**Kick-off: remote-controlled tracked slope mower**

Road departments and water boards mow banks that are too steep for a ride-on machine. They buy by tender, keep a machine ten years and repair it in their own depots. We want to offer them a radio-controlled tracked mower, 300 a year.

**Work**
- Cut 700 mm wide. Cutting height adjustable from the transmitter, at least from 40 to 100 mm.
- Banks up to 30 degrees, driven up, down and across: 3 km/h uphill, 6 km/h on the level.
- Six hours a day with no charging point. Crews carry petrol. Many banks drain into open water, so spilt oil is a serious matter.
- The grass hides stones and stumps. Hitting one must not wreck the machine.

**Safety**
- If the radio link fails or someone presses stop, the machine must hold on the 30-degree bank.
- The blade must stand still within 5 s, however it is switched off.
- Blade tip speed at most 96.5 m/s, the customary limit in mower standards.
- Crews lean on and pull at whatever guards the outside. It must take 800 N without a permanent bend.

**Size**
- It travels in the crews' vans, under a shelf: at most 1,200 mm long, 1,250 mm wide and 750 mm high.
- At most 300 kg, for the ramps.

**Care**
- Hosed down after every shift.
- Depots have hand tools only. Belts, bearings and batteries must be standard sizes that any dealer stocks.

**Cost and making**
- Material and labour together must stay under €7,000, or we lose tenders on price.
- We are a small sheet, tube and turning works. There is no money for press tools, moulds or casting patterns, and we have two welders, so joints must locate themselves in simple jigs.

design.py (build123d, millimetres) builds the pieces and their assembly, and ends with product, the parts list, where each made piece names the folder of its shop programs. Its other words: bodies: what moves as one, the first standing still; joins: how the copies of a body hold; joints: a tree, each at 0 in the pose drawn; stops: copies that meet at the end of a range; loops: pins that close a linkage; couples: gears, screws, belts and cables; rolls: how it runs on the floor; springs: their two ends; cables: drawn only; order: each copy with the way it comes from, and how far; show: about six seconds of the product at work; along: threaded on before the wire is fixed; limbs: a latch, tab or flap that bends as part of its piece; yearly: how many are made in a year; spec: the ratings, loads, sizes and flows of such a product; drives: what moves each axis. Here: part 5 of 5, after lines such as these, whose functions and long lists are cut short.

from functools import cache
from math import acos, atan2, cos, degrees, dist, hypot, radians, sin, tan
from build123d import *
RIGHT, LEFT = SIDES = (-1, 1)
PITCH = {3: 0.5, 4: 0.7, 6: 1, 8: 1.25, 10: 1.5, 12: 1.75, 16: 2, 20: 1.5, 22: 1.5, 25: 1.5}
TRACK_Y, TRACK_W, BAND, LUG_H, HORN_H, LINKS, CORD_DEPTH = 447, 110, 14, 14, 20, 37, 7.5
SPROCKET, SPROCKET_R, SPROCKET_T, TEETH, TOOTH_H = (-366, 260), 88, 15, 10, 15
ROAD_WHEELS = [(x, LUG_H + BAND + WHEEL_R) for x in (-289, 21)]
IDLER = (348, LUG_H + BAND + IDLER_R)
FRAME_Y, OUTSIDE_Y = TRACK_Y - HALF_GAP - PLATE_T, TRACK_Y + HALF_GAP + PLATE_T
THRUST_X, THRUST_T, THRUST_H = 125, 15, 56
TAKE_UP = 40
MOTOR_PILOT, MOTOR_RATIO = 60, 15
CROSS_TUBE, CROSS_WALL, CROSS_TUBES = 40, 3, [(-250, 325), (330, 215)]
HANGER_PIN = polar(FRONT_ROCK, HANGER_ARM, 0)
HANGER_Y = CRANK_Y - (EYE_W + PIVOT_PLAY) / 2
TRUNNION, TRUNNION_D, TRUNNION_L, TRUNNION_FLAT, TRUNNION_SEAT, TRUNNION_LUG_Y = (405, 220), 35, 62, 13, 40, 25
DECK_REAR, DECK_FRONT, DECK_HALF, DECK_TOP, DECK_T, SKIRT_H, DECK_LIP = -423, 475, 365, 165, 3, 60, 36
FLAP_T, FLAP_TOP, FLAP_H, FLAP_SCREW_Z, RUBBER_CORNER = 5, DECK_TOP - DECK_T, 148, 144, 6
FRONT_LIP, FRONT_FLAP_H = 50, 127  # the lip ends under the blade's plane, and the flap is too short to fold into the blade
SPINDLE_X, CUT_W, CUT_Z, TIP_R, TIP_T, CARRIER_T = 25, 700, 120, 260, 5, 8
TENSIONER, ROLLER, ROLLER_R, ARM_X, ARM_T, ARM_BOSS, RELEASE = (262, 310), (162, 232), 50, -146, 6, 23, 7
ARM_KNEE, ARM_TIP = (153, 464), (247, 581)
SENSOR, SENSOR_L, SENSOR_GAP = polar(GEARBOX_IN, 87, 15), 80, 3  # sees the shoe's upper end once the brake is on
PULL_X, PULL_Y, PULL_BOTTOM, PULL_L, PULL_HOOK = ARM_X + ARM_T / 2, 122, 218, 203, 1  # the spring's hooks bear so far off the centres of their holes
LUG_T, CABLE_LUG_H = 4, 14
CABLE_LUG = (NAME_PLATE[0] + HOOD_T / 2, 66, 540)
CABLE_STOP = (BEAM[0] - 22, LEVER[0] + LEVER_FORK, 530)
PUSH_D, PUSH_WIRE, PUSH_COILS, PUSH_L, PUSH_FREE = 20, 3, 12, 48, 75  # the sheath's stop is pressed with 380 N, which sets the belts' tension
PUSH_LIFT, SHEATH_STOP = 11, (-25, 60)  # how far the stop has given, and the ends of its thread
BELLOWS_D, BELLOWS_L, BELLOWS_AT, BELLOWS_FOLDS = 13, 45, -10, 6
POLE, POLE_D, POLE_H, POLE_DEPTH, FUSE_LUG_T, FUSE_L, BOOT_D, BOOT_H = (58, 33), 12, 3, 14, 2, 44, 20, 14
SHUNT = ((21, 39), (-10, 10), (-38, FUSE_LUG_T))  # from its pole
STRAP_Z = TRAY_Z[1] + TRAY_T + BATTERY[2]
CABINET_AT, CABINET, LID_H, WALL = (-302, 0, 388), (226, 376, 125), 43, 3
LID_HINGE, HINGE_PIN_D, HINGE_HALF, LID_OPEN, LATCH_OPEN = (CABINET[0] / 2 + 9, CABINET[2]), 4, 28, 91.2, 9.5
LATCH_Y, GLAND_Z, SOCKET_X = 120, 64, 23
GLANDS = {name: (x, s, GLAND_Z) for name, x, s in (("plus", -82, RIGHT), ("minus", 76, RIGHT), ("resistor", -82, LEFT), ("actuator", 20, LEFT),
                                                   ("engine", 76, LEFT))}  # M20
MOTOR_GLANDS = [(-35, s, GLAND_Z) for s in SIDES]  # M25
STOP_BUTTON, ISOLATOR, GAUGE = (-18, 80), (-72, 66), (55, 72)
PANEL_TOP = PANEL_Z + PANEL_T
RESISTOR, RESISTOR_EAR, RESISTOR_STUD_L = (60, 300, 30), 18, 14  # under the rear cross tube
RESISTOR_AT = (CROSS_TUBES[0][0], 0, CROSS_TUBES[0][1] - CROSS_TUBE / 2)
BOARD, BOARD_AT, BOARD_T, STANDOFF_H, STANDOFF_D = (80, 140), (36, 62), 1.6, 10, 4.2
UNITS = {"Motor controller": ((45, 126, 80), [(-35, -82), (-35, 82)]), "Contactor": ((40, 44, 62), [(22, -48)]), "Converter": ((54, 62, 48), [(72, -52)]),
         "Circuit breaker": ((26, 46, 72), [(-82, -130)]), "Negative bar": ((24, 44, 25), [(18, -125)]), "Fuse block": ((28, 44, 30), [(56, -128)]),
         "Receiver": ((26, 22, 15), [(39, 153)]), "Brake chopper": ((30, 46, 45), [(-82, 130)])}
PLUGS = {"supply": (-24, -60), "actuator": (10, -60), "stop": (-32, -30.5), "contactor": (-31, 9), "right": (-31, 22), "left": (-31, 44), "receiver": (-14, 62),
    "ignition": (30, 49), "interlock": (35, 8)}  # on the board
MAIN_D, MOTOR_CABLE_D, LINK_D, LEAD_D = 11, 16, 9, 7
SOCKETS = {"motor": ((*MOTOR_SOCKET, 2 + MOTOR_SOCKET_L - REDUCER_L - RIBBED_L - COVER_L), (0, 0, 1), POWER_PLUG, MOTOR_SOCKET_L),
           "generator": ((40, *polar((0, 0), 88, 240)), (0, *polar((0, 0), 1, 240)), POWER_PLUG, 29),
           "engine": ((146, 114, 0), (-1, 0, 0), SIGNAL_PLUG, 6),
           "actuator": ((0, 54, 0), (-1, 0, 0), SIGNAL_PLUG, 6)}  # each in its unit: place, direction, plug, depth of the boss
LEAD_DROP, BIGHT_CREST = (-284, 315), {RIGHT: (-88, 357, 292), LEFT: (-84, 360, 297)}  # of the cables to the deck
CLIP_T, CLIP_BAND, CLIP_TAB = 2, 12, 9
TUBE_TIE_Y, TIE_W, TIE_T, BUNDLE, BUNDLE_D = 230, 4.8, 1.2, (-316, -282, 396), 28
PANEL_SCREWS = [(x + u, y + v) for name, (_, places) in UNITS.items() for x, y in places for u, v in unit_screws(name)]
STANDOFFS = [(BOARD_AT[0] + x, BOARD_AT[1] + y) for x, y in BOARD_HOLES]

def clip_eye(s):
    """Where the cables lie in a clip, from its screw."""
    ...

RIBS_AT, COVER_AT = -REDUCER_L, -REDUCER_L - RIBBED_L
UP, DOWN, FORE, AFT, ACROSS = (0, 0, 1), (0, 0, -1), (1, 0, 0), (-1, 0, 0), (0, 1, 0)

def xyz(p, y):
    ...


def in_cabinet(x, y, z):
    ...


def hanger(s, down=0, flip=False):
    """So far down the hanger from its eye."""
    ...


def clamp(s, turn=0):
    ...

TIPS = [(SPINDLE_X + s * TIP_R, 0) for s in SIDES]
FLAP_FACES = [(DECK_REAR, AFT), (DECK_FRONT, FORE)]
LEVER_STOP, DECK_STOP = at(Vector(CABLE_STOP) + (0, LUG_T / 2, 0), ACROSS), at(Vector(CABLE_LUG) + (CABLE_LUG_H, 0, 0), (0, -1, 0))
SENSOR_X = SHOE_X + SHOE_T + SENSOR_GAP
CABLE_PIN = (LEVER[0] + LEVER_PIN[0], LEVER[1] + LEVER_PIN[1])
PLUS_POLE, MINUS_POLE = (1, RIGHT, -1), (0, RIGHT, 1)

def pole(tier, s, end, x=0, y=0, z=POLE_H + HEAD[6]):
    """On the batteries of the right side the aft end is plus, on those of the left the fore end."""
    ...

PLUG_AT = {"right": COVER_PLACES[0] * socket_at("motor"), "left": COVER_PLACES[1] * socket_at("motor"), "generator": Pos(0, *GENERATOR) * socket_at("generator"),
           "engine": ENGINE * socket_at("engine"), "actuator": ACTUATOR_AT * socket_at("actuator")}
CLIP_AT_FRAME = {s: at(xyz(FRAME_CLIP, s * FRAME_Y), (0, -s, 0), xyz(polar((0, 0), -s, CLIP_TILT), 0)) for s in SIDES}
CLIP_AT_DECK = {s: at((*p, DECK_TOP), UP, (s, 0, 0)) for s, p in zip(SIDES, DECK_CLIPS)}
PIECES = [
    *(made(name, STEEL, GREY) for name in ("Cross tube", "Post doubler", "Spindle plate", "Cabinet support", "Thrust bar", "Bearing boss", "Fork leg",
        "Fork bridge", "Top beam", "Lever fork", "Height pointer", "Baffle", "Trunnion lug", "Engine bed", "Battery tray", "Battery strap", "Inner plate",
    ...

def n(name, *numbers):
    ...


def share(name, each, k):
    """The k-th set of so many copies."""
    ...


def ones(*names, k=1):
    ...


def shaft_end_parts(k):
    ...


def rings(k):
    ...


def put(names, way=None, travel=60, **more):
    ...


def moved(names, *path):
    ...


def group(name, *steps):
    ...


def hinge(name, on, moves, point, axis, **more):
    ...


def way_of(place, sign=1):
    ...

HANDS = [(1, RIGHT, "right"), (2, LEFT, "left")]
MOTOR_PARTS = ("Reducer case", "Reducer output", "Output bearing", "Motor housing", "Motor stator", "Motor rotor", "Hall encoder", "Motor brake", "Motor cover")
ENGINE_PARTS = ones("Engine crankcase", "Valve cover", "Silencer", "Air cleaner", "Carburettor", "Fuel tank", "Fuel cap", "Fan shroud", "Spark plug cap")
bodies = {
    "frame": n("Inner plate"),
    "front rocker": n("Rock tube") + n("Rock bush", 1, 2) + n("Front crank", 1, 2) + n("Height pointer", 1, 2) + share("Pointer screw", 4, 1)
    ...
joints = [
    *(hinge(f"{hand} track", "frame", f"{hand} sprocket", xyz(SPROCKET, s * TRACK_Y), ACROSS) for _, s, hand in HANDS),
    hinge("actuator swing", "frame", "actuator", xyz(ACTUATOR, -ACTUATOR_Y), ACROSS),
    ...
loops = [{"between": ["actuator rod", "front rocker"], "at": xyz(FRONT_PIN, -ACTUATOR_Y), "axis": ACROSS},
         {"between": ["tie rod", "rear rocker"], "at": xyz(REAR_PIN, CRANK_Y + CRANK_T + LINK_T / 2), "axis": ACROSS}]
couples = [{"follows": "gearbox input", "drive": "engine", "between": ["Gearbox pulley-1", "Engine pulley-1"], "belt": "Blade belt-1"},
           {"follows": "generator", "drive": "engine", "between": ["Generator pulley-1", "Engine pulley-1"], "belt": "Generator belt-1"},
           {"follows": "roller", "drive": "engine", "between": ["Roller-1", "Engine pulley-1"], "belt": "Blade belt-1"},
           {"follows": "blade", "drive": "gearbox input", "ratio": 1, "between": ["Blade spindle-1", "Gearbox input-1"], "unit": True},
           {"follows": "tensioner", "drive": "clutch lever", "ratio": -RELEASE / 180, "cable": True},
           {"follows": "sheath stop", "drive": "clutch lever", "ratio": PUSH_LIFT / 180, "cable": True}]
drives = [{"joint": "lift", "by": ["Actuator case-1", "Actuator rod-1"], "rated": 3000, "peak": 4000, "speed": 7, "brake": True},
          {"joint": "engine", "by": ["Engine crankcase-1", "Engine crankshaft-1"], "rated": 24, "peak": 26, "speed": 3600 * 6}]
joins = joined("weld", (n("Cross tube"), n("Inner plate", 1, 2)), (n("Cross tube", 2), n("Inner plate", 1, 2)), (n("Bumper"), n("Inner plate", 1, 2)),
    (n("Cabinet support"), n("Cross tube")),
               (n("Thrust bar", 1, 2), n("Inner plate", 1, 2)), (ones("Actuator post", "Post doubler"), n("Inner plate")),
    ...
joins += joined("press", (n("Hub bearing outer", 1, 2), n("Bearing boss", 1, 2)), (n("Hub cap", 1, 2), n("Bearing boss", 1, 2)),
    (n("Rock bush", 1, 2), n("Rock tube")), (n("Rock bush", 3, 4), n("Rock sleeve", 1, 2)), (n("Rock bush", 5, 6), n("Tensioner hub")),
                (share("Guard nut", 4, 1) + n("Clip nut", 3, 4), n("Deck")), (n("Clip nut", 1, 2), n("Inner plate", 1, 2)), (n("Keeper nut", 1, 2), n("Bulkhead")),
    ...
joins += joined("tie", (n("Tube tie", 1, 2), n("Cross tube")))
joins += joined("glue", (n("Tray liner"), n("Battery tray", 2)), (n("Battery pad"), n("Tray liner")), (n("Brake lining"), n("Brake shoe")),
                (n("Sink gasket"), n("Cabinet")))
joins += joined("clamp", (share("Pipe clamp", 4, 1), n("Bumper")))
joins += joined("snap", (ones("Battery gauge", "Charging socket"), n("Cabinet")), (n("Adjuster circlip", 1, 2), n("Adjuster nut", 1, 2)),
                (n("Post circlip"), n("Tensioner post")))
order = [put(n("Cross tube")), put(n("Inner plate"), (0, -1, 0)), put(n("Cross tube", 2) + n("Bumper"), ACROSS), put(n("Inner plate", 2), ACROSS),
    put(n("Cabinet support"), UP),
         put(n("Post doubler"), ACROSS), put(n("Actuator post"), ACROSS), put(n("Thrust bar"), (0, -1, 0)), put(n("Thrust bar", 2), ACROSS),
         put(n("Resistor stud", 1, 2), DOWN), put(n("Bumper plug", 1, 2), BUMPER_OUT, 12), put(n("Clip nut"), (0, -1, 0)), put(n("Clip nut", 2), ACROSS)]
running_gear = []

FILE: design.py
for k, s, hand in HANDS:
    out, back = (0, s, 0), (0, -s, 0)
    bodies |= {f"{hand} sprocket": ones("Reducer output", "Sprocket hub", "Sprocket", "Sprocket sleeve", "Hub bearing inner", k=k) + shaft_end_parts(k),
        f"{hand} rotor": n("Motor rotor", k),
               f"{hand} fork": ones("Fork bridge", "Adjuster rod", "Idler axle", "Idler inner nut", "Idler nut", "Idler washer", "Idler lock washer", k=k)
                   + share("Fork leg", 2, k) + share("Spacer ring", 2, 4 + k) + share("Wheel bearing inner", 2, 4 + k),
               f"{hand} idler": n("Idler hub", k) + share("Idler", 2, k) + share("Idler rim", 2, k) + share("Wheel bearing outer", 2, 4 + k),
               f"{hand} adjuster": ones("Adjuster nut", "Adjuster circlip", k=k), f"{hand} tip": n("Blade tip", k),
               f"{hand} hanger": ones("Hanger bolt", "Trunnion", "Hanger spring", k=k) + share("Spring seat", 2, k) + share("Hanger nut", 2, k)}
    joints += [hinge(f"{hand} rotor", "frame", f"{hand} rotor", xyz(SPROCKET, s * (FRAME_Y + RIBS_AT)), ACROSS),
               # It slides once the axle's nuts are slack. The range ends where a new track is taut; slot and screw go 20 further for a stretched one
               {"name": f"{hand} take-up", "type": "slide", "on": "frame", "moves": f"{hand} fork", "at": xyz(IDLER, s * TRACK_Y), "axis": FORE,
                   "range": [-TAKE_UP, 0]},
               hinge(f"{hand} adjuster", "frame", f"{hand} adjuster", (THRUST_X + THRUST_T / 2, s * TRACK_Y, IDLER[1]), FORE, range=[0, 360 * TAKE_UP / PITCH[16]]),
               hinge(f"{hand} idler", f"{hand} fork", f"{hand} idler", xyz(IDLER, s * TRACK_Y), ACROSS),
               hinge(f"{hand} hanger", "front rocker", f"{hand} hanger", xyz(HANGER_PIN, s * HANGER_Y), ACROSS),
               hinge(f"{hand} tip", "blade", f"{hand} tip", (*TIPS[k - 1], CUT_Z + TIP_T / 2), UP)]
    loops.append({"between": [f"{hand} hanger", "deck"], "at": xyz(TRUNNION, s * HANGER_Y), "axis": ACROSS})
    couples += [{"follows": f"{hand} rotor", "drive": f"{hand} track", "ratio": MOTOR_RATIO, "between": ones("Motor rotor", "Reducer output", k=k), "unit": True},
                {"follows": f"{hand} idler", "drive": f"{hand} track", "between": [f"Idler rim-{2 * k}", f"Sprocket-{k}"], "belt": f"Track-{k}"},
                {"follows": f"{hand} take-up", "drive": f"{hand} adjuster", "ratio": -PITCH[16] / 360, "between": ones("Adjuster rod", "Adjuster nut", k=k)}]
    # The motor's 6.4 N m at 48 A give 90 through the reducer, which passes 94%; peak: 70 A in the phases; speed: 7 km/h at 2925 rpm.
    # Up 30 degrees at 4 km/h each gives about 1 kW
    drives.append({"joint": f"{hand} track", "by": ones("Motor stator", "Motor rotor", k=k), "rated": 84, "peak": 130, "speed": 1170, "brake": True})
    order += [moved(ones(*MOTOR_PARTS, k=k) + share("Rotor bearing", 2, k) + share("Motor tie bolt", 4, k), (0, -s * 140, 0), (0, 0, -200)),
              put(share("Motor screw", 4, k), out), put(n("Power plug", k), out, 20)]
    running_gear += [put(n("Key", k), FORE, 10),
              group(f"{hand} sprocket", put(n("Sprocket hub", k)), put(n("Sprocket", k), out)), put([f"@{hand} sprocket"], out, 110), put(n("Sprocket sleeve", k), out),
              put(share("Spacer stud", 3, k), out)]
    for w, p in zip((2 * k - 1, 2 * k), ROAD_WHEELS):
        wheel = f"road wheel {w}"
        bodies[wheel] = n("Wheel hub", w) + share("Wheel disc", 2, w) + share("Wheel rim", 2, w) + share("Wheel bearing outer", 2, w)
        joints.append(hinge(wheel, "frame", wheel, xyz(p, s * TRACK_Y), ACROSS))
        couples.append({"follows": wheel, "drive": f"{hand} track", "between": [f"Wheel rim-{2 * w}", f"Sprocket-{k}"], "belt": f"Track-{k}"})
        running_gear += [group(wheel, put(n("Wheel hub", w)),
            *(put(n(name, 2 * w - j), (0, u, 0)) for name in ("Wheel disc", "Wheel rim") for j, u in ((1, RIGHT), (0, LEFT))),
                        put(rings(2 * w - 1), back), put(n("Wheel axle", w), out, 130), put(rings(2 * w), out, 70), put(n("Spacer ring", 2 * w - 1), back),
                            put(n("Spacer ring", 2 * w), out)),
                  put([f"@{wheel}"], DOWN, 130)]
    running_gear += [put(share("Axle screw", 5, k)[:2], back, 35), moved(share("Axle screw", 5, k)[2:3], (0, -s * 30, 0), (200, 0, 200)),
              put(share("Axle screw", 5, k)[3:], back, 35), put(n("Adjuster nut", k), FORE, 30), put(n("Adjuster circlip", k), AFT, 8),
              group(f"{hand} fork", put(n("Fork bridge", k)), put(n("Fork leg", 2 * k - 1), (0, -1, 0)), put(n("Fork leg", 2 * k), ACROSS),
                  put(n("Adjuster rod", k), AFT)),
              group(f"{hand} idler", put(n("Idler hub", k)),
                  *(put(n(name, 2 * k - j), (0, u, 0)) for name in ("Idler", "Idler rim") for j, u in ((1, RIGHT), (0, LEFT))),
                  put(rings(7 + 2 * k), back), put(n("Idler axle", k), out, 150),
                  put(rings(8 + 2 * k), out, 80), put(n("Spacer ring", 7 + 2 * k), back),
                    put(n("Spacer ring", 8 + 2 * k), out)),
              put([f"@{hand} fork"], FORE, 50), put([f"@{hand} idler"], FORE, 160),
              put(n("Track", k), in_place="wound"),  # an endless band, laid on from the side while slack
              group(f"{hand} plate", put(n(f"{hand.title()} plate")), put(n("Bearing boss", k), out),
                  put(ones("Hub bearing inner", "Hub bearing outer", k=k), out)), put([f"@{hand} plate"], out, 70),
              put(share("Plate washer", 5, k) + ones("Idler washer", "End washer", k=k), out),
              put(share("Plate nut", 5, k) + n("Idler nut", k) + n("End screw", k), out),
              put(n("Idler lock washer", k), back, 20), put(n("Idler inner nut", k), back, 20), put(n("Hub cap", k), out)]

order += [
    put(n("Brake resistor"), DOWN, 30), put(n("Resistor nut", 1, 2), DOWN, 30),
    group("rear rocker", put(n("Rear rock tube")), put(n("Rear arm"), (0, -1, 0), 300), put(n("Rear arm", 2), ACROSS, 300), put(n("Rear crank"), ACROSS, 80),
        *(put(n(name, first + k), (0, s, 0)) for name, first in (("Rock sleeve", 0), ("Rock bush", 2)) for k, s, _ in HANDS)),
    put(["@rear rocker"], DOWN, 220), put(n("Rock axle", 2), (0, -1, 0), 900),
    group("front rocker", put(n("Rock tube")), put(n("Front crank"), (0, -1, 0), 80), put(n("Front crank", 2), ACROSS, 80), put(n("Rock bush"), (0, -1, 0)),
    put(n("Rock bush", 2), ACROSS),
          *(step for k, s, _ in HANDS for step in (put(n("Height pointer", k), (0, s, 0)), put(share("Pointer screw", 2, k), (0, s, 0)))),
          put(n("Tie rod"), ACROSS), put(n("Link bolt"), ACROSS), put(n("Link nut"), (0, -1, 0)),
          put(ones("Actuator case", "Actuator rod"), (0, -1, 0)), put(n("Eye pivot", 3), (0, -1, 0)), put(n("Eye nut", 3), ACROSS)),
    put(["@front rocker"], (0.28, 0, 0.96), 220), put(n("Rock axle"), (0, -1, 0), 900),
    *(step for k, s, _ in HANDS for step in (put(n("Rock washer", k), (0, s, 0), 20), put(n("Rock screw", k), (0, s, 0), 30))),
    put(n("Link bolt", 2), ACROSS, 160), put(n("Link nut", 2), (0, -1, 0)), put(n("Eye pivot", 4), ACROSS), *running_gear,
    put(n("Cable clip"), ACROSS), put(n("Clip screw"), ACROSS), moved(n("Lead clip"), (0, -20, 0), (-25, 0, 0), (0, -60, 0)), put(n("Clip screw", 2), (0, -1, 0)),
    group("blade", put(n("Blade hub")), put(n("Blade carrier"), DOWN), put(n("Blade tip", 1, 2), DOWN), put(n("Tip bolt", 1, 2), DOWN), put(n("Tip nut", 1, 2), UP)),
    group("brake shoe", put(n("Brake shoe")), put(n("Brake lining"), (0, -1, 0))),
    group("tensioner", put(n("Tensioner arm")), put(n("Tensioner hub"), FORE), put(n("Rock bush", 5), AFT), put(n("Rock bush", 6), FORE),
        put(ones("Roller stud", "Roller"), FORE), put(n("Roller washer"), AFT), put(n("Roller screw"), AFT), put(["@brake shoe"], FORE), put(n("Shoe screw", 1, 2), AFT)),
    group("belt guard", put(n("Belt guard")), put(n("Guard wall"), AFT), put(n("Name plate"), UP), put(n("Cable lug"), FORE),
        group("sheath stop", put(n("Sheath stop")), *(put(copy, ACROSS, 90) for copy in (n("Cable nut", 3), n("Cable nut", 4), n("Cable washer"), n("Cable spring")))),
        put(["@sheath stop"], (0, -1, 0)), put(n("Sheath stop nut"), ACROSS, 20)),
    group("bulkhead", put(n("Bulkhead")), put(n("Pivot doubler"), AFT), put(n("Keeper nut", 1, 2), FORE),
        put(ones("Tensioner post", "Spring post"), AFT), put(ones("Post nut", "Post screw"), FORE),
        put(n("Clutch sensor"), AFT), put(n("Sensor nut"), FORE), put(n("Sensor nut", 2), AFT, 80),
        put(ones("Generator case", "Generator cover", "Generator rotor"), FORE, 70), put(share("Generator screw", 6, 1), FORE),
            put(n("Slot washer", 1, 2, 3), AFT), put(n("Bulkhead screw", 5, 6, 7), AFT)),
    group("deck", put(n("Deck")), put(ones("Baffle", "Spindle plate"), DOWN),
    put(ones("Engine bed", "Battery tray") + n("Rear lug", 1, 2) + share("Trunnion lug", 4, 1), UP),
          put(n("Lug nut"), (0, -1, 0)), put(n("Lug nut", 2), ACROSS), put(share("Guard nut", 4, 1) + n("Clip nut", 3, 4), DOWN),
          put(ones("Cable clip", "Lead clip", k=2), UP), put(n("Clip screw", 3, 4), UP),
          put(ones("Gearbox case", "Gearbox input", "Blade spindle"), UP), put(share("Gearbox bolt", 4, 1), DOWN),
          put(share("Gearbox nut", 4, 1), UP, 20),
          put(ENGINE_PARTS + n("Engine crankshaft"), UP), moved(n("Engine nut", 1, 3), (0, 0, 2), (-200, 0, 0)),
          moved(n("Engine nut", 2, 4), (0, 0, 2), (0, 100, 0)), put(share("Engine bolt", 4, 1), DOWN, 110), put(share("Deck plug", 4, 1), DOWN, 20),
          put(["@bulkhead"], AFT, 120), put(share("Bulkhead bolt", 4, 1), DOWN), put(share("Bulkhead nut", 4, 1), UP, 20),
          put(share("Bulkhead screw", 4, 1), AFT),
          put(n("Key", 3, 4, 5), ACROSS, 10), put(ones("Engine pulley", "Gearbox pulley", "Generator pulley"), AFT, 70), put(n("End washer", 3, 4, 5), AFT),
          put(n("End screw", 3, 4, 5), AFT),
          put(["@tensioner"], AFT, 90), put(n("Post circlip"), AFT, 8),
          put(n("Generator belt") + n("Blade belt", 1, 2), in_place="wound"),  # endless belts, worked into their grooves while slack
          put(n("Belt keeper"), ACROSS, 140), put(n("Keeper screw", 1, 2), AFT), put(n("Power plug", 3), way_of(PLUG_AT["generator"]), 20), put(n("Signal plug", 2), AFT, 20),
          *(moved(n(name), (0, 0, 8), (-60, 0, 0)) for name in ("Tensioner spring", "Spring eye")), put(n("Spring eye screw"), AFT),
          *(put(names, UP, 300) for names in (n("Battery", 2), n("Battery"), n("Shunt"), share("Pole screw", 4, 1), n("Battery pad"), n("Tray liner"), n("Battery tray", 2),
              n("Battery", 4), n("Battery", 3),
                                             n("Battery fuse"), share("Pole screw", 4, 2), n("Pole boot", 1, 2, 3) + n("Fuse cap"), n("Battery strap"))),
          put(n("Strap rod", 1, 2), DOWN, 250), put(n("Strap nut", 1, 2), DOWN), put(n("Strap nut", 3, 4), UP),
          put(n("Key", 6), FORE, 10), put(["@blade"], DOWN), put(n("End washer", 6), DOWN), put(n("End screw", 6), DOWN),
          *(step for k, name, (_, way) in zip((1, 2), ("Flap", "Front flap"), FLAP_FACES)
          for step in (put(n(name), way), put(share("Flap washer", 7, k), way), put(share("Flap screw", 7, k), way),
                                                                         put(share("Flap nut", 7, k), [-v for v in way], 15))),
          *(step for k, s, _ in HANDS for up in [way_of(hanger(s))] for step in (
              put(n("Trunnion", k), (0, s, 0), 70), put(n("Spring seat", 2 * k - 1), up), put(n("Hanger spring", k), up), put(n("Spring seat", 2 * k), up),
              put(n("Hanger nut", 2 * k - 1), up),
              put(n("Hanger nut", 2 * k), way_of(hanger(s) * Rot(0, 90, 0)), 70), put(n("Hanger bolt", k), up, 190)))),
    put(["@deck"], DOWN, 700),
    *(step for k, s, _ in HANDS for step in (moved(n("Link bolt", 2 + k), (0, -s * 40, 0), (-300, 0, 0)), put(n("Eye pivot", k), (0, -s, 0)),
                                             put(n("Eye nut", k), (0, s, 0), 18))),
    group("top beam", put(n("Top beam")), put(n("Beam end"), (0, -1, 0)), put(n("Beam end", 2), ACROSS), put(n("Lever lug") + n("Lever fork", 1, 2), UP),
    put(n("Clutch lever"), UP),
          put(n("Cable screw nut"), AFT), put(n("Cable screw"), AFT), put(n("Link bolt", 5), AFT), put(n("Link nut", 3), FORE), put(n("Lever grip"), (0, -1, 0), 90),
          put(n("Cable nut"), ACROSS), put(n("Cable adjuster"), ACROSS), put(n("Cable nut", 2), (0, -1, 0), 20), put(n("Cable bellows"), (0, -1, 0), 10)),
    put(["@top beam"], UP, 100), group("front guard", put(n("Front guard")), put(n("Guard core", 1, 2), DOWN)), put(["@front guard"], FORE, 100)]
for k, s, hand in HANDS:
    out, back, up, down = (0, s, 0), (0, -s, 0), way_of(clamp(s)), way_of(clamp(s), -1)
    order += [group(f"{hand} rail", put(n(f"{hand.title()} rail")), put(n("Rail plate", k), back), put(n("Pipe clamp", 2 * k - 1), down)),
        put([f"@{hand} rail"], up, 30),
              put(share("Rail bolt", 2, k), out), moved(n("Rail nut", 2 * k - 1), (0, -s * 24, 0), (150, 0, 150)),
              moved(n("Rail nut", 2 * k), (0, -s * 24, 0), (220, 0, 0)),
              put(ones("Front guard bolt", "Front guard low bolt", k=k), out), put(share("Front guard nut", 2, k), back, 19),
              put(n("Pipe clamp", 2 * k), down), put(share("Clamp bolt", 2, k), up), put(share("Clamp nut", 2, k), down),
              put(share("Beam washer", 3, k), out), put(share("Beam screw", 3, k), out)]
order += [
    group("panel", put(n("Mounting plate")), put(share("Standoff", len(STANDOFFS), 1), DOWN), put(n("Heat sink"), DOWN), put(share("Sink screw", 4, 1), DOWN),
          put(ones("Contactor", "Converter", "Circuit breaker", "Negative bar", "Fuse block", "Receiver", "Brake chopper", "Control board"), UP),
          put(share("Panel screw", len(PANEL_SCREWS), 1)[4:] + share("Board screw", len(STANDOFFS), 1), UP)),
    put(n("Cabinet"), UP), put(share("Sealing washer", 4, 1) + n("Sink gasket"), UP, 130), put(["@panel"], UP, 180), put(share("Cabinet screw", 4, 1), UP, 130),
    put(share("Cabinet nut", 4, 1), DOWN, 12),
    moved(ones("Stop switch", "Isolator"), (25, 0, 0), (0, 0, 120)), put(n("Switch gasket", 1, 2), AFT), put(n("Switch nut", 1, 2), AFT), put(n("Gauge gasket"), AFT),
    put(ones("Emergency stop button", "Isolator key", "Battery gauge"), AFT),
    put(n("Socket gasket"), (0, -1, 0)), put(n("Cable gland", 1, 2) + ones("Motor gland", "Charging socket"), (0, -1, 0), 25),
    put(n("Cable gland", 3, 4, 5) + n("Motor gland", 2) + n("Breather"), ACROSS, 25), put(n("Gland nut", 1, 2) + n("Motor gland nut"), ACROSS, 10),
    put(n("Gland nut", 3, 4, 5, 6) + n("Motor gland nut", 2), (0, -1, 0), 10),
    put(n("Motor controller", 1, 2), UP, 130), put(share("Panel screw", 4, 1), UP, 130),
    moved(ones("Cabinet lid", "Lid gasket") + n("Lid latch", 1, 2), (-1.8, 0, 0), (0, 0, 70)),  # the latches are open while the lid goes on
    put(n("Hinge pin"), (0, -1, 0)), put(n("Hinge pin", 2), ACROSS),
    put(["@belt guard"], UP, 550), put(share("Guard screw", 4, 1), UP), put(n("Tensioner lever"), UP), put(n("Lever bolt", 1, 2), AFT, 22),
    put(n("Lever nut", 1, 2), FORE, 15), put(n("Signal plug"), way_of(PLUG_AT["actuator"]), 12), put(n("Tube tie", 1, 2) + n("Cable tie"), in_place="tied")]


def cable(d, *points, finish="black rubber"):
    """Each point: place and direction, on the frame unless a body's name comes first."""
    return {"d": d, "finish": finish, "through": [[p[0], list(p[1]), list(p[2])] if len(p) == 3 else ["frame", list(p[0]), list(p[1])] for p in points]}


def arch(d, a, b, height, body="frame", finish="black rubber"):
    """A wire from one top terminal to another."""
    return cable(d, (body, a, UP), (body, ((a[0] + b[0]) / 2, (a[1] + b[1]) / 2, height), (b[0] - a[0], b[1] - a[1], 0)), (body, b, DOWN), finish=finish)


def terminal(name, x=0, y=0, k=0):
    (_, _, high), places = UNITS[name]
    return in_cabinet(places[k][0] + x, places[k][1] + y, PANEL_TOP + high)


def plug(name):
    return in_cabinet(BOARD_AT[0] + PLUGS[name][0], BOARD_AT[1] + PLUGS[name][1], PANEL_TOP + STANDOFF_H + BOARD_T)


def through_gland(x, s, z, inside=None):
    """From inside the cabinet outward; with inside, from a terminal so far from the middle."""
    return [(in_cabinet(x, s * y, z), (0, s, 0)) for y in (inside or CABINET[1] / 2 - 14, CABINET[1] / 2 + 30)]


def switch_top(place, r, depth=28):
    return in_cabinet(depth - CABINET[0] / 2, place[0], place[1] + r)


def plug_tail(name, sign=-1):
    """Where a cable enters its plug, or with sign 1 leaves it."""
    _, _, (_, _, _, length), _ = SOCKETS.get(name, SOCKETS["motor"])
    return tuple((PLUG_AT[name] * Pos(0, 0, length)).position), way_of(PLUG_AT[name], sign)


def through_clip(places, s, aside=0):
    """Forward through a clip's eye."""
    eye = Plane(places[s] * Pos(clip_eye(s)) * Pos(0, aside, 0))
    way = eye.x_dir if eye.x_dir.X > 0 else -eye.x_dir
    return [(tuple(eye.origin + way * x), tuple(way)) for x in (-CLIP_BAND / 2, CLIP_BAND / 2)]


def to_deck(s, aside=0):
    """Down behind the cross tube to the frame's clip, and on to the deck's in an arch that flattens as the deck is let down; it bends on 50 or more."""
    x, y, z = BIGHT_CREST[s]
    return [((LEAD_DROP[0] + aside, s * (FRAME_Y - 26), LEAD_DROP[1]), (0, s / 2, -1)), *through_clip(CLIP_AT_FRAME, s, -aside),
            ((x, s * (y + aside), z + aside), FORE), *(("deck", *point) for point in through_clip(CLIP_AT_DECK, s, aside))]


def in_bundle(x, y):
    return ((BUNDLE[0] + x, BUNDLE[1] + y, BUNDLE[2] + TIE_W / 2), DOWN)


def motor_cable(k, s, hand):
    controller = UNITS["Motor controller"]
    hang = in_bundle(0, 6) if s == RIGHT else ((BUNDLE[0], -BUNDLE[1] - 6, BUNDLE[2]), DOWN)
    return cable(MOTOR_CABLE_D, *through_gland(*MOTOR_GLANDS[k - 1], controller[1][1][1] + controller[0][1] / 2), hang, plug_tail(hand))


LID_ROOM = CABINET_AT[2] + CABINET[2]
FUSE_OUT = pole(*PLUS_POLE, 0, FUSE_L - 12, POLE_H + 8)
SHUNT_OUT = pole(*MINUS_POLE, sum(SHUNT[0]) / 2, 0, POLE_H + SHUNT[2][0])
TUBE_RUN = CROSS_TUBES[0][0] + (CROSS_TUBE + LEAD_D) / 2
ENGINE_GLAND, BRANCH = through_gland(*GLANDS["engine"]), ("deck", *through_clip(CLIP_AT_DECK, LEFT)[1])
# Rails: 48 V, 125 A, from four batteries in series; through the 150 A fuse on the plus pole, breaker, isolator and contactor to the two motor controllers
#        (48 A rated and 60 A peak each), and back by the negative bar and the shunt on the minus pole. Plus and minus are single cables of 25 mm2.
#        The generator gives up to 45 A at 56 V on 10 mm2; its regulator reads the shunt, and lets no more than 3.6 A of that into the batteries.
#        Downhill the chopper behind the contactor holds the rail at 58 V, and passes up to 26 A to the brake resistor under the rear cross tube.
#        12 V, 30 A, from the converter behind the isolator and a 10 A fuse, for the control board, the contactor's coil, the clutch sensor and the lift actuator
#        (5 A, and 22 A as it starts). 5 V, 0.2 A, on the board, for processor and receiver.
#        The charging socket has a 10 A fuse. The thin leads have two cores or more, each drawn as one cable
# Each motor cable holds three phases of 6 mm2, the brake's pair and the Hall encoder's five cores; its controller drives all of them,
# and takes speed, direction and enable from the board.
# The actuator's cable comes from the board's two reversing relays. The stop button lies in their feed, and in that of the contactor's coil, the controllers' enable
# and the ignition relay: when it opens, the lift stands, the controllers lose their supply, the brakes fall in and the engine's ignition is earthed.
# The engine's cable also holds the cores of the clutch sensor and of the generator's running contact. The ignition relay needs one of the two,
# so the engine starts only with the blade's brake on. The engine's cooling fan is on its flywheel; the controllers and the converter are cooled by the heat sink.
cables = [
    *(motor_cable(*hand) for hand in HANDS),
    cable(MAIN_D, *through_gland(*GLANDS["plus"], 153), ((-358, -268, 438), (0.6, -0.6, -0.5)), in_bundle(-5.6, -6.4), *to_deck(RIGHT, -MAIN_D / 2),
          ("deck", (100, -305, 225), (0, 0.3, 1)), ("deck", (96, -290, 345), (0, 0.2, 1)), ("deck", Vector(FUSE_OUT) - (10, 0, 0), FORE)),
    cable(MAIN_D, (terminal("Negative bar", 0, -14), UP), (in_cabinet(48, -146, 78), (1, -0.3, 0)), *through_gland(*GLANDS["minus"]), ((-262, -272, 436), (-0.8, -0.4, -0.4)),
          in_bundle(5.6, -6.4), *to_deck(RIGHT, MAIN_D / 2),
          ("deck", (225, -345, 178), (1, 0.2, 0)), ("deck", Vector(SHUNT_OUT) - (0, 4, 0), UP)),
    cable(LEAD_D, (plug("actuator"), UP), (in_cabinet(30, 60, 90), ACROSS), *through_gland(*GLANDS["actuator"]), ((-255, 272, 410), (0.4, 0.3, -1)),
          ((TUBE_RUN, 282, 352), DOWN), *(((TUBE_RUN, s * (TUBE_TIE_Y + 12), CROSS_TUBES[0][1]), (0, -1, 0)) for s in (LEFT, RIGHT)),
          ((-196, -340, 352), (1, -0.6, 0.6)), ((-110, -348, 392), (1, 0.1, 0.2)), ("actuator", *plug_tail("actuator"))),
    cable(LEAD_D, (terminal("Brake chopper", 0, 10), UP), *through_gland(*GLANDS["resistor"]), ((-345, 292, 410), (0.7, 0.2, -0.7)), ((-284, 286, 335), (0.3, -0.2, -1)),
          *(((RESISTOR_AT[0] - 18, RESISTOR[1] / 2 + y, RESISTOR_AT[2] - 20), (0, -1, 0)) for y in (85, 0))),
    cable(LEAD_D, (plug("ignition"), UP), *ENGINE_GLAND, ((-256, 300, 415), (-0.4, 0.6, -0.7)), *to_deck(LEFT)),
    cable(4, (plug("interlock"), UP), (in_cabinet(80, 110, 78), ACROSS), ENGINE_GLAND[0]),
    cable(5, BRANCH, ("deck", (104, 312, 200), (-0.2, -0.5, 0.8)), ("deck", (78, 298, 320), UP), ("deck", *plug_tail("engine"))),
    cable(5, BRANCH, ("deck", (92, 312, 172), (-0.5, -1, 0)), ("deck", (-20, 298, 190), AFT), ("deck", (-46, 230, 205), (0, -1, 0)), ("deck", (-42, 120, 205), (0, -1, 0)),
          ("deck", (-24, SENSOR[0], 252), UP), ("deck", (SENSOR_X + SENSOR_L, *SENSOR), AFT)),
    cable(4, ("deck", (-42, 120, 205), (0, -1, 0)), ("deck", (-50, 0, 200), (0, -1, 0)), ("deck", (-30, -200, 195), (0.3, -1, 0)),
          ("deck", (20, -292, 215), (0.6, -0.4, 0.7)), ("deck", *plug_tail("generator"))),
    cable(LINK_D, ("deck", *plug_tail("generator", 1)), ("deck", (70, -292, 228), FORE), ("deck", (98, -274, 272), (0, 0.2, 1)), ("deck", (100, -262, 385), (0.2, 0.1, 1)),
          ("deck", Vector(FUSE_OUT) + (0, 0, 8), DOWN), finish="red rubber"),
    cable(LINK_D, ("deck", *plug_tail("generator", 1)), ("deck", (66, -306, 198), (0.7, -0.2, -0.7)), ("deck", (135, -322, 172), FORE), ("deck", (240, -324, 174), (1, 0.2, 0.1)),
          ("deck", Vector(SHUNT_OUT) + (0, 5.5, 0), UP)),  # with the shunt's sense pair
    cable(5, ("clutch lever", (CABLE_STOP[0], CABLE_PIN[0] + 4, CABLE_PIN[1]), (0, 1, 0.2)),
          *(((CABLE_STOP[0], CABLE_STOP[1] + y, CABLE_STOP[2]), ACROSS) for y in (BELLOWS_AT - BELLOWS_L, 30)), ((312, 220, 510), ACROSS),
          ((235, 345, 495), AFT), ("deck", (-20, 345, 490), AFT), ("deck", (-82, 280, 482), (0, -1, 0)), ("deck", (-82, -60, 480), (0, -1, 0)),
          ("deck", (-100, -125, 508), (-0.5, 0, 0.85)),
          *(("sheath stop", (CABLE_LUG[0] + CABLE_LUG_H, CABLE_LUG[1] - z, CABLE_LUG[2]), ACROSS) for z in (126, 70, SHEATH_STOP[0])),
          ("tensioner", (ARM_X + 2 * ARM_T + 2.5, *ARM_TIP), (0, 1, 0.2))),
    cable(LINK_D, ("deck", pole(0, RIGHT, -1, -6, 0, 5), AFT), ("deck", pole(0, RIGHT, -1, -46, 82, 5), ACROSS), ("deck", pole(0, LEFT, -1, -6, 0, 5), FORE)),
    cable(LINK_D, ("deck", pole(0, LEFT, 1, 0, 6, 5), ACROSS), ("deck", pole(0, LEFT, 1, -40, 46, 40), (-0.7, 0, 0.7)), ("deck", pole(1, LEFT, -1, 14, 38, 20), (-0.3, -0.3, 1)),
          ("deck", pole(1, LEFT, -1, 4, 16, 40), (-0.2, -1, 0)), ("deck", pole(1, LEFT, -1), DOWN)),
    arch(LINK_D, pole(1, LEFT, 1), pole(1, RIGHT, 1), STRAP_Z + 52, "deck"),
    arch(7, terminal("Negative bar", -5, 0), terminal("Motor controller", 8, -48), LID_ROOM - 12),
    arch(7, terminal("Negative bar", -5, 14), terminal("Motor controller", -12, -52, 1), LID_ROOM + 22),
    arch(4, terminal("Negative bar", 7, 14), terminal("Converter", -10, -12), LID_ROOM - 40),
    arch(LINK_D, terminal("Circuit breaker", 0, 10), switch_top(ISOLATOR, 22), LID_ROOM - 12, finish="red rubber"),
    arch(LINK_D, switch_top(ISOLATOR, 22, 36), terminal("Contactor", -8, -12), LID_ROOM + 8, finish="red rubber"),
    arch(7, terminal("Contactor", -8, 0), terminal("Motor controller", 0, -30), LID_ROOM - 6, finish="red rubber"),
    arch(7, terminal("Contactor", -8, 12), terminal("Motor controller", 0, -40, 1), LID_ROOM, finish="red rubber"),
    arch(LEAD_D, terminal("Motor controller", -12, 52, 1), terminal("Brake chopper", 0, -10), LID_ROOM - 10),
    arch(4, terminal("Contactor", 10, -12), terminal("Fuse block", -6, 12), LID_ROOM - 32, finish="red rubber"),
    arch(4, terminal("Fuse block", 6, 12), terminal("Converter", 10, -12), LID_ROOM - 46, finish="red rubber"),
    arch(5, terminal("Converter", -8, 14), plug("supply"), LID_ROOM - 46),
    arch(3, plug("contactor"), terminal("Contactor", 10, 12), LID_ROOM - 25), arch(5, plug("stop"), switch_top(STOP_BUTTON, 15), LID_ROOM + 18),
    arch(4, plug("right"), terminal("Motor controller", 0, 50), LID_ROOM - 4), arch(4, plug("left"), terminal("Motor controller", 0, 40, 1), LID_ROOM - 14),
    arch(3, plug("receiver"), terminal("Receiver"), LID_ROOM - 78),
    cable(3, (in_cabinet(18 - CABINET[0] / 2, *GAUGE), FORE), (in_cabinet(-74, GAUGE[0], 100), UP), (in_cabinet(0, 0, 152), (1, -0.7, 0)),
        (terminal("Converter", 12, 0), DOWN)),
    cable(4, (in_cabinet(SOCKET_X, 18 - CABINET[1] / 2, GLAND_Z), ACROSS), (terminal("Fuse block", -6, -12), DOWN)),
    arch(4, terminal("Fuse block", 6, -12), terminal("Circuit breaker", 6, 18), LID_ROOM + 5, finish="red rubber")]

RUN = 900
FLAP_LIMBS = (("rear flap", "Flap-1", DECK_TOP - DECK_LIP, [0, 75]), ("front flap", "Front flap-1", DECK_TOP - FRONT_LIP - 4, [-85, 75]))
RUN_TURN = round(degrees(RUN / (SPROCKET_R + CORD_DEPTH)))


def mowing(seconds, engine, lift, flap):
    return {"move": {"engine": -engine, "lift": lift, "rear flap": flap, "front flap": -flap}, "seconds": seconds, "steady": True}

product = {
    "name": "RM 70 radio-controlled tracked slope mower", "yearly": 300,
    "pieces": {name: piece for entry in PIECES for name, piece in entry.items()},
    "bodies": bodies, "joins": joins, "joints": joints, "loops": loops, "couples": couples, "drives": drives, "cables": cables, "order": order,
    "stops": [{"joint": "clutch lever", "at": angle, "between": ["Clutch lever-1", f"Lever fork-{k}"]} for k, angle in ((1, 0), (2, 180))]
    + [{"joint": "lid", "at": angle, "between": ones("Cabinet lid", name)} for name, angle in (("Cabinet", 0), ("Name plate", LID_OPEN))]
    + [{"joint": "tensioner", "at": -RELEASE, "between": ones("Brake lining", "Gearbox pulley")},
       {"joint": "sheath stop", "at": PUSH_LIFT, "between": ones("Sheath stop nut", "Cable lug")}],
    "springs": [{"copy": "Tensioner spring-1", "from": ["tensioner", [PULL_X, PULL_Y, PULL_BOTTOM + PULL_HOOK]],
        "to": ["deck", [PULL_X, PULL_Y, PULL_BOTTOM + PULL_HOOK + PULL_L]]},
        {"copy": "Cable spring-1", "from": ["deck", tuple(DECK_STOP.position)], "to": ["sheath stop", tuple((DECK_STOP * Pos(0, 0, PUSH_L)).position)]}],
    "limbs": [{"name": name, "of": copy, "box": [[-DECK_HALF - 1, 0, -1], [DECK_HALF + 1, root, FLAP_T + 1]], "at": [x + way[0] * FLAP_T / 2, 0, root],
               "axis": [0, -way[0], 0], "range": bends} for (name, copy, root, bends), (x, way) in zip(FLAP_LIMBS, FLAP_FACES)],
    "rolls": {"along": FORE, "wheels": []},
    "show": [mowing(0.6, 720, -8, 30), mowing(1.2, 2880, -42, 60),
        {"move": {"roll": RUN, "right track": RUN_TURN, "left track": RUN_TURN, "engine": -7200}, "seconds": 2.6, "steady": True},
             mowing(1.2, 9360, -8, 30), mowing(0.6, 10080, 0, 0)],
    "spec": {"size": [1060, 1100, 680], "grams": 258000, "volts": 48, "use": "vehicle, outdoor"}}
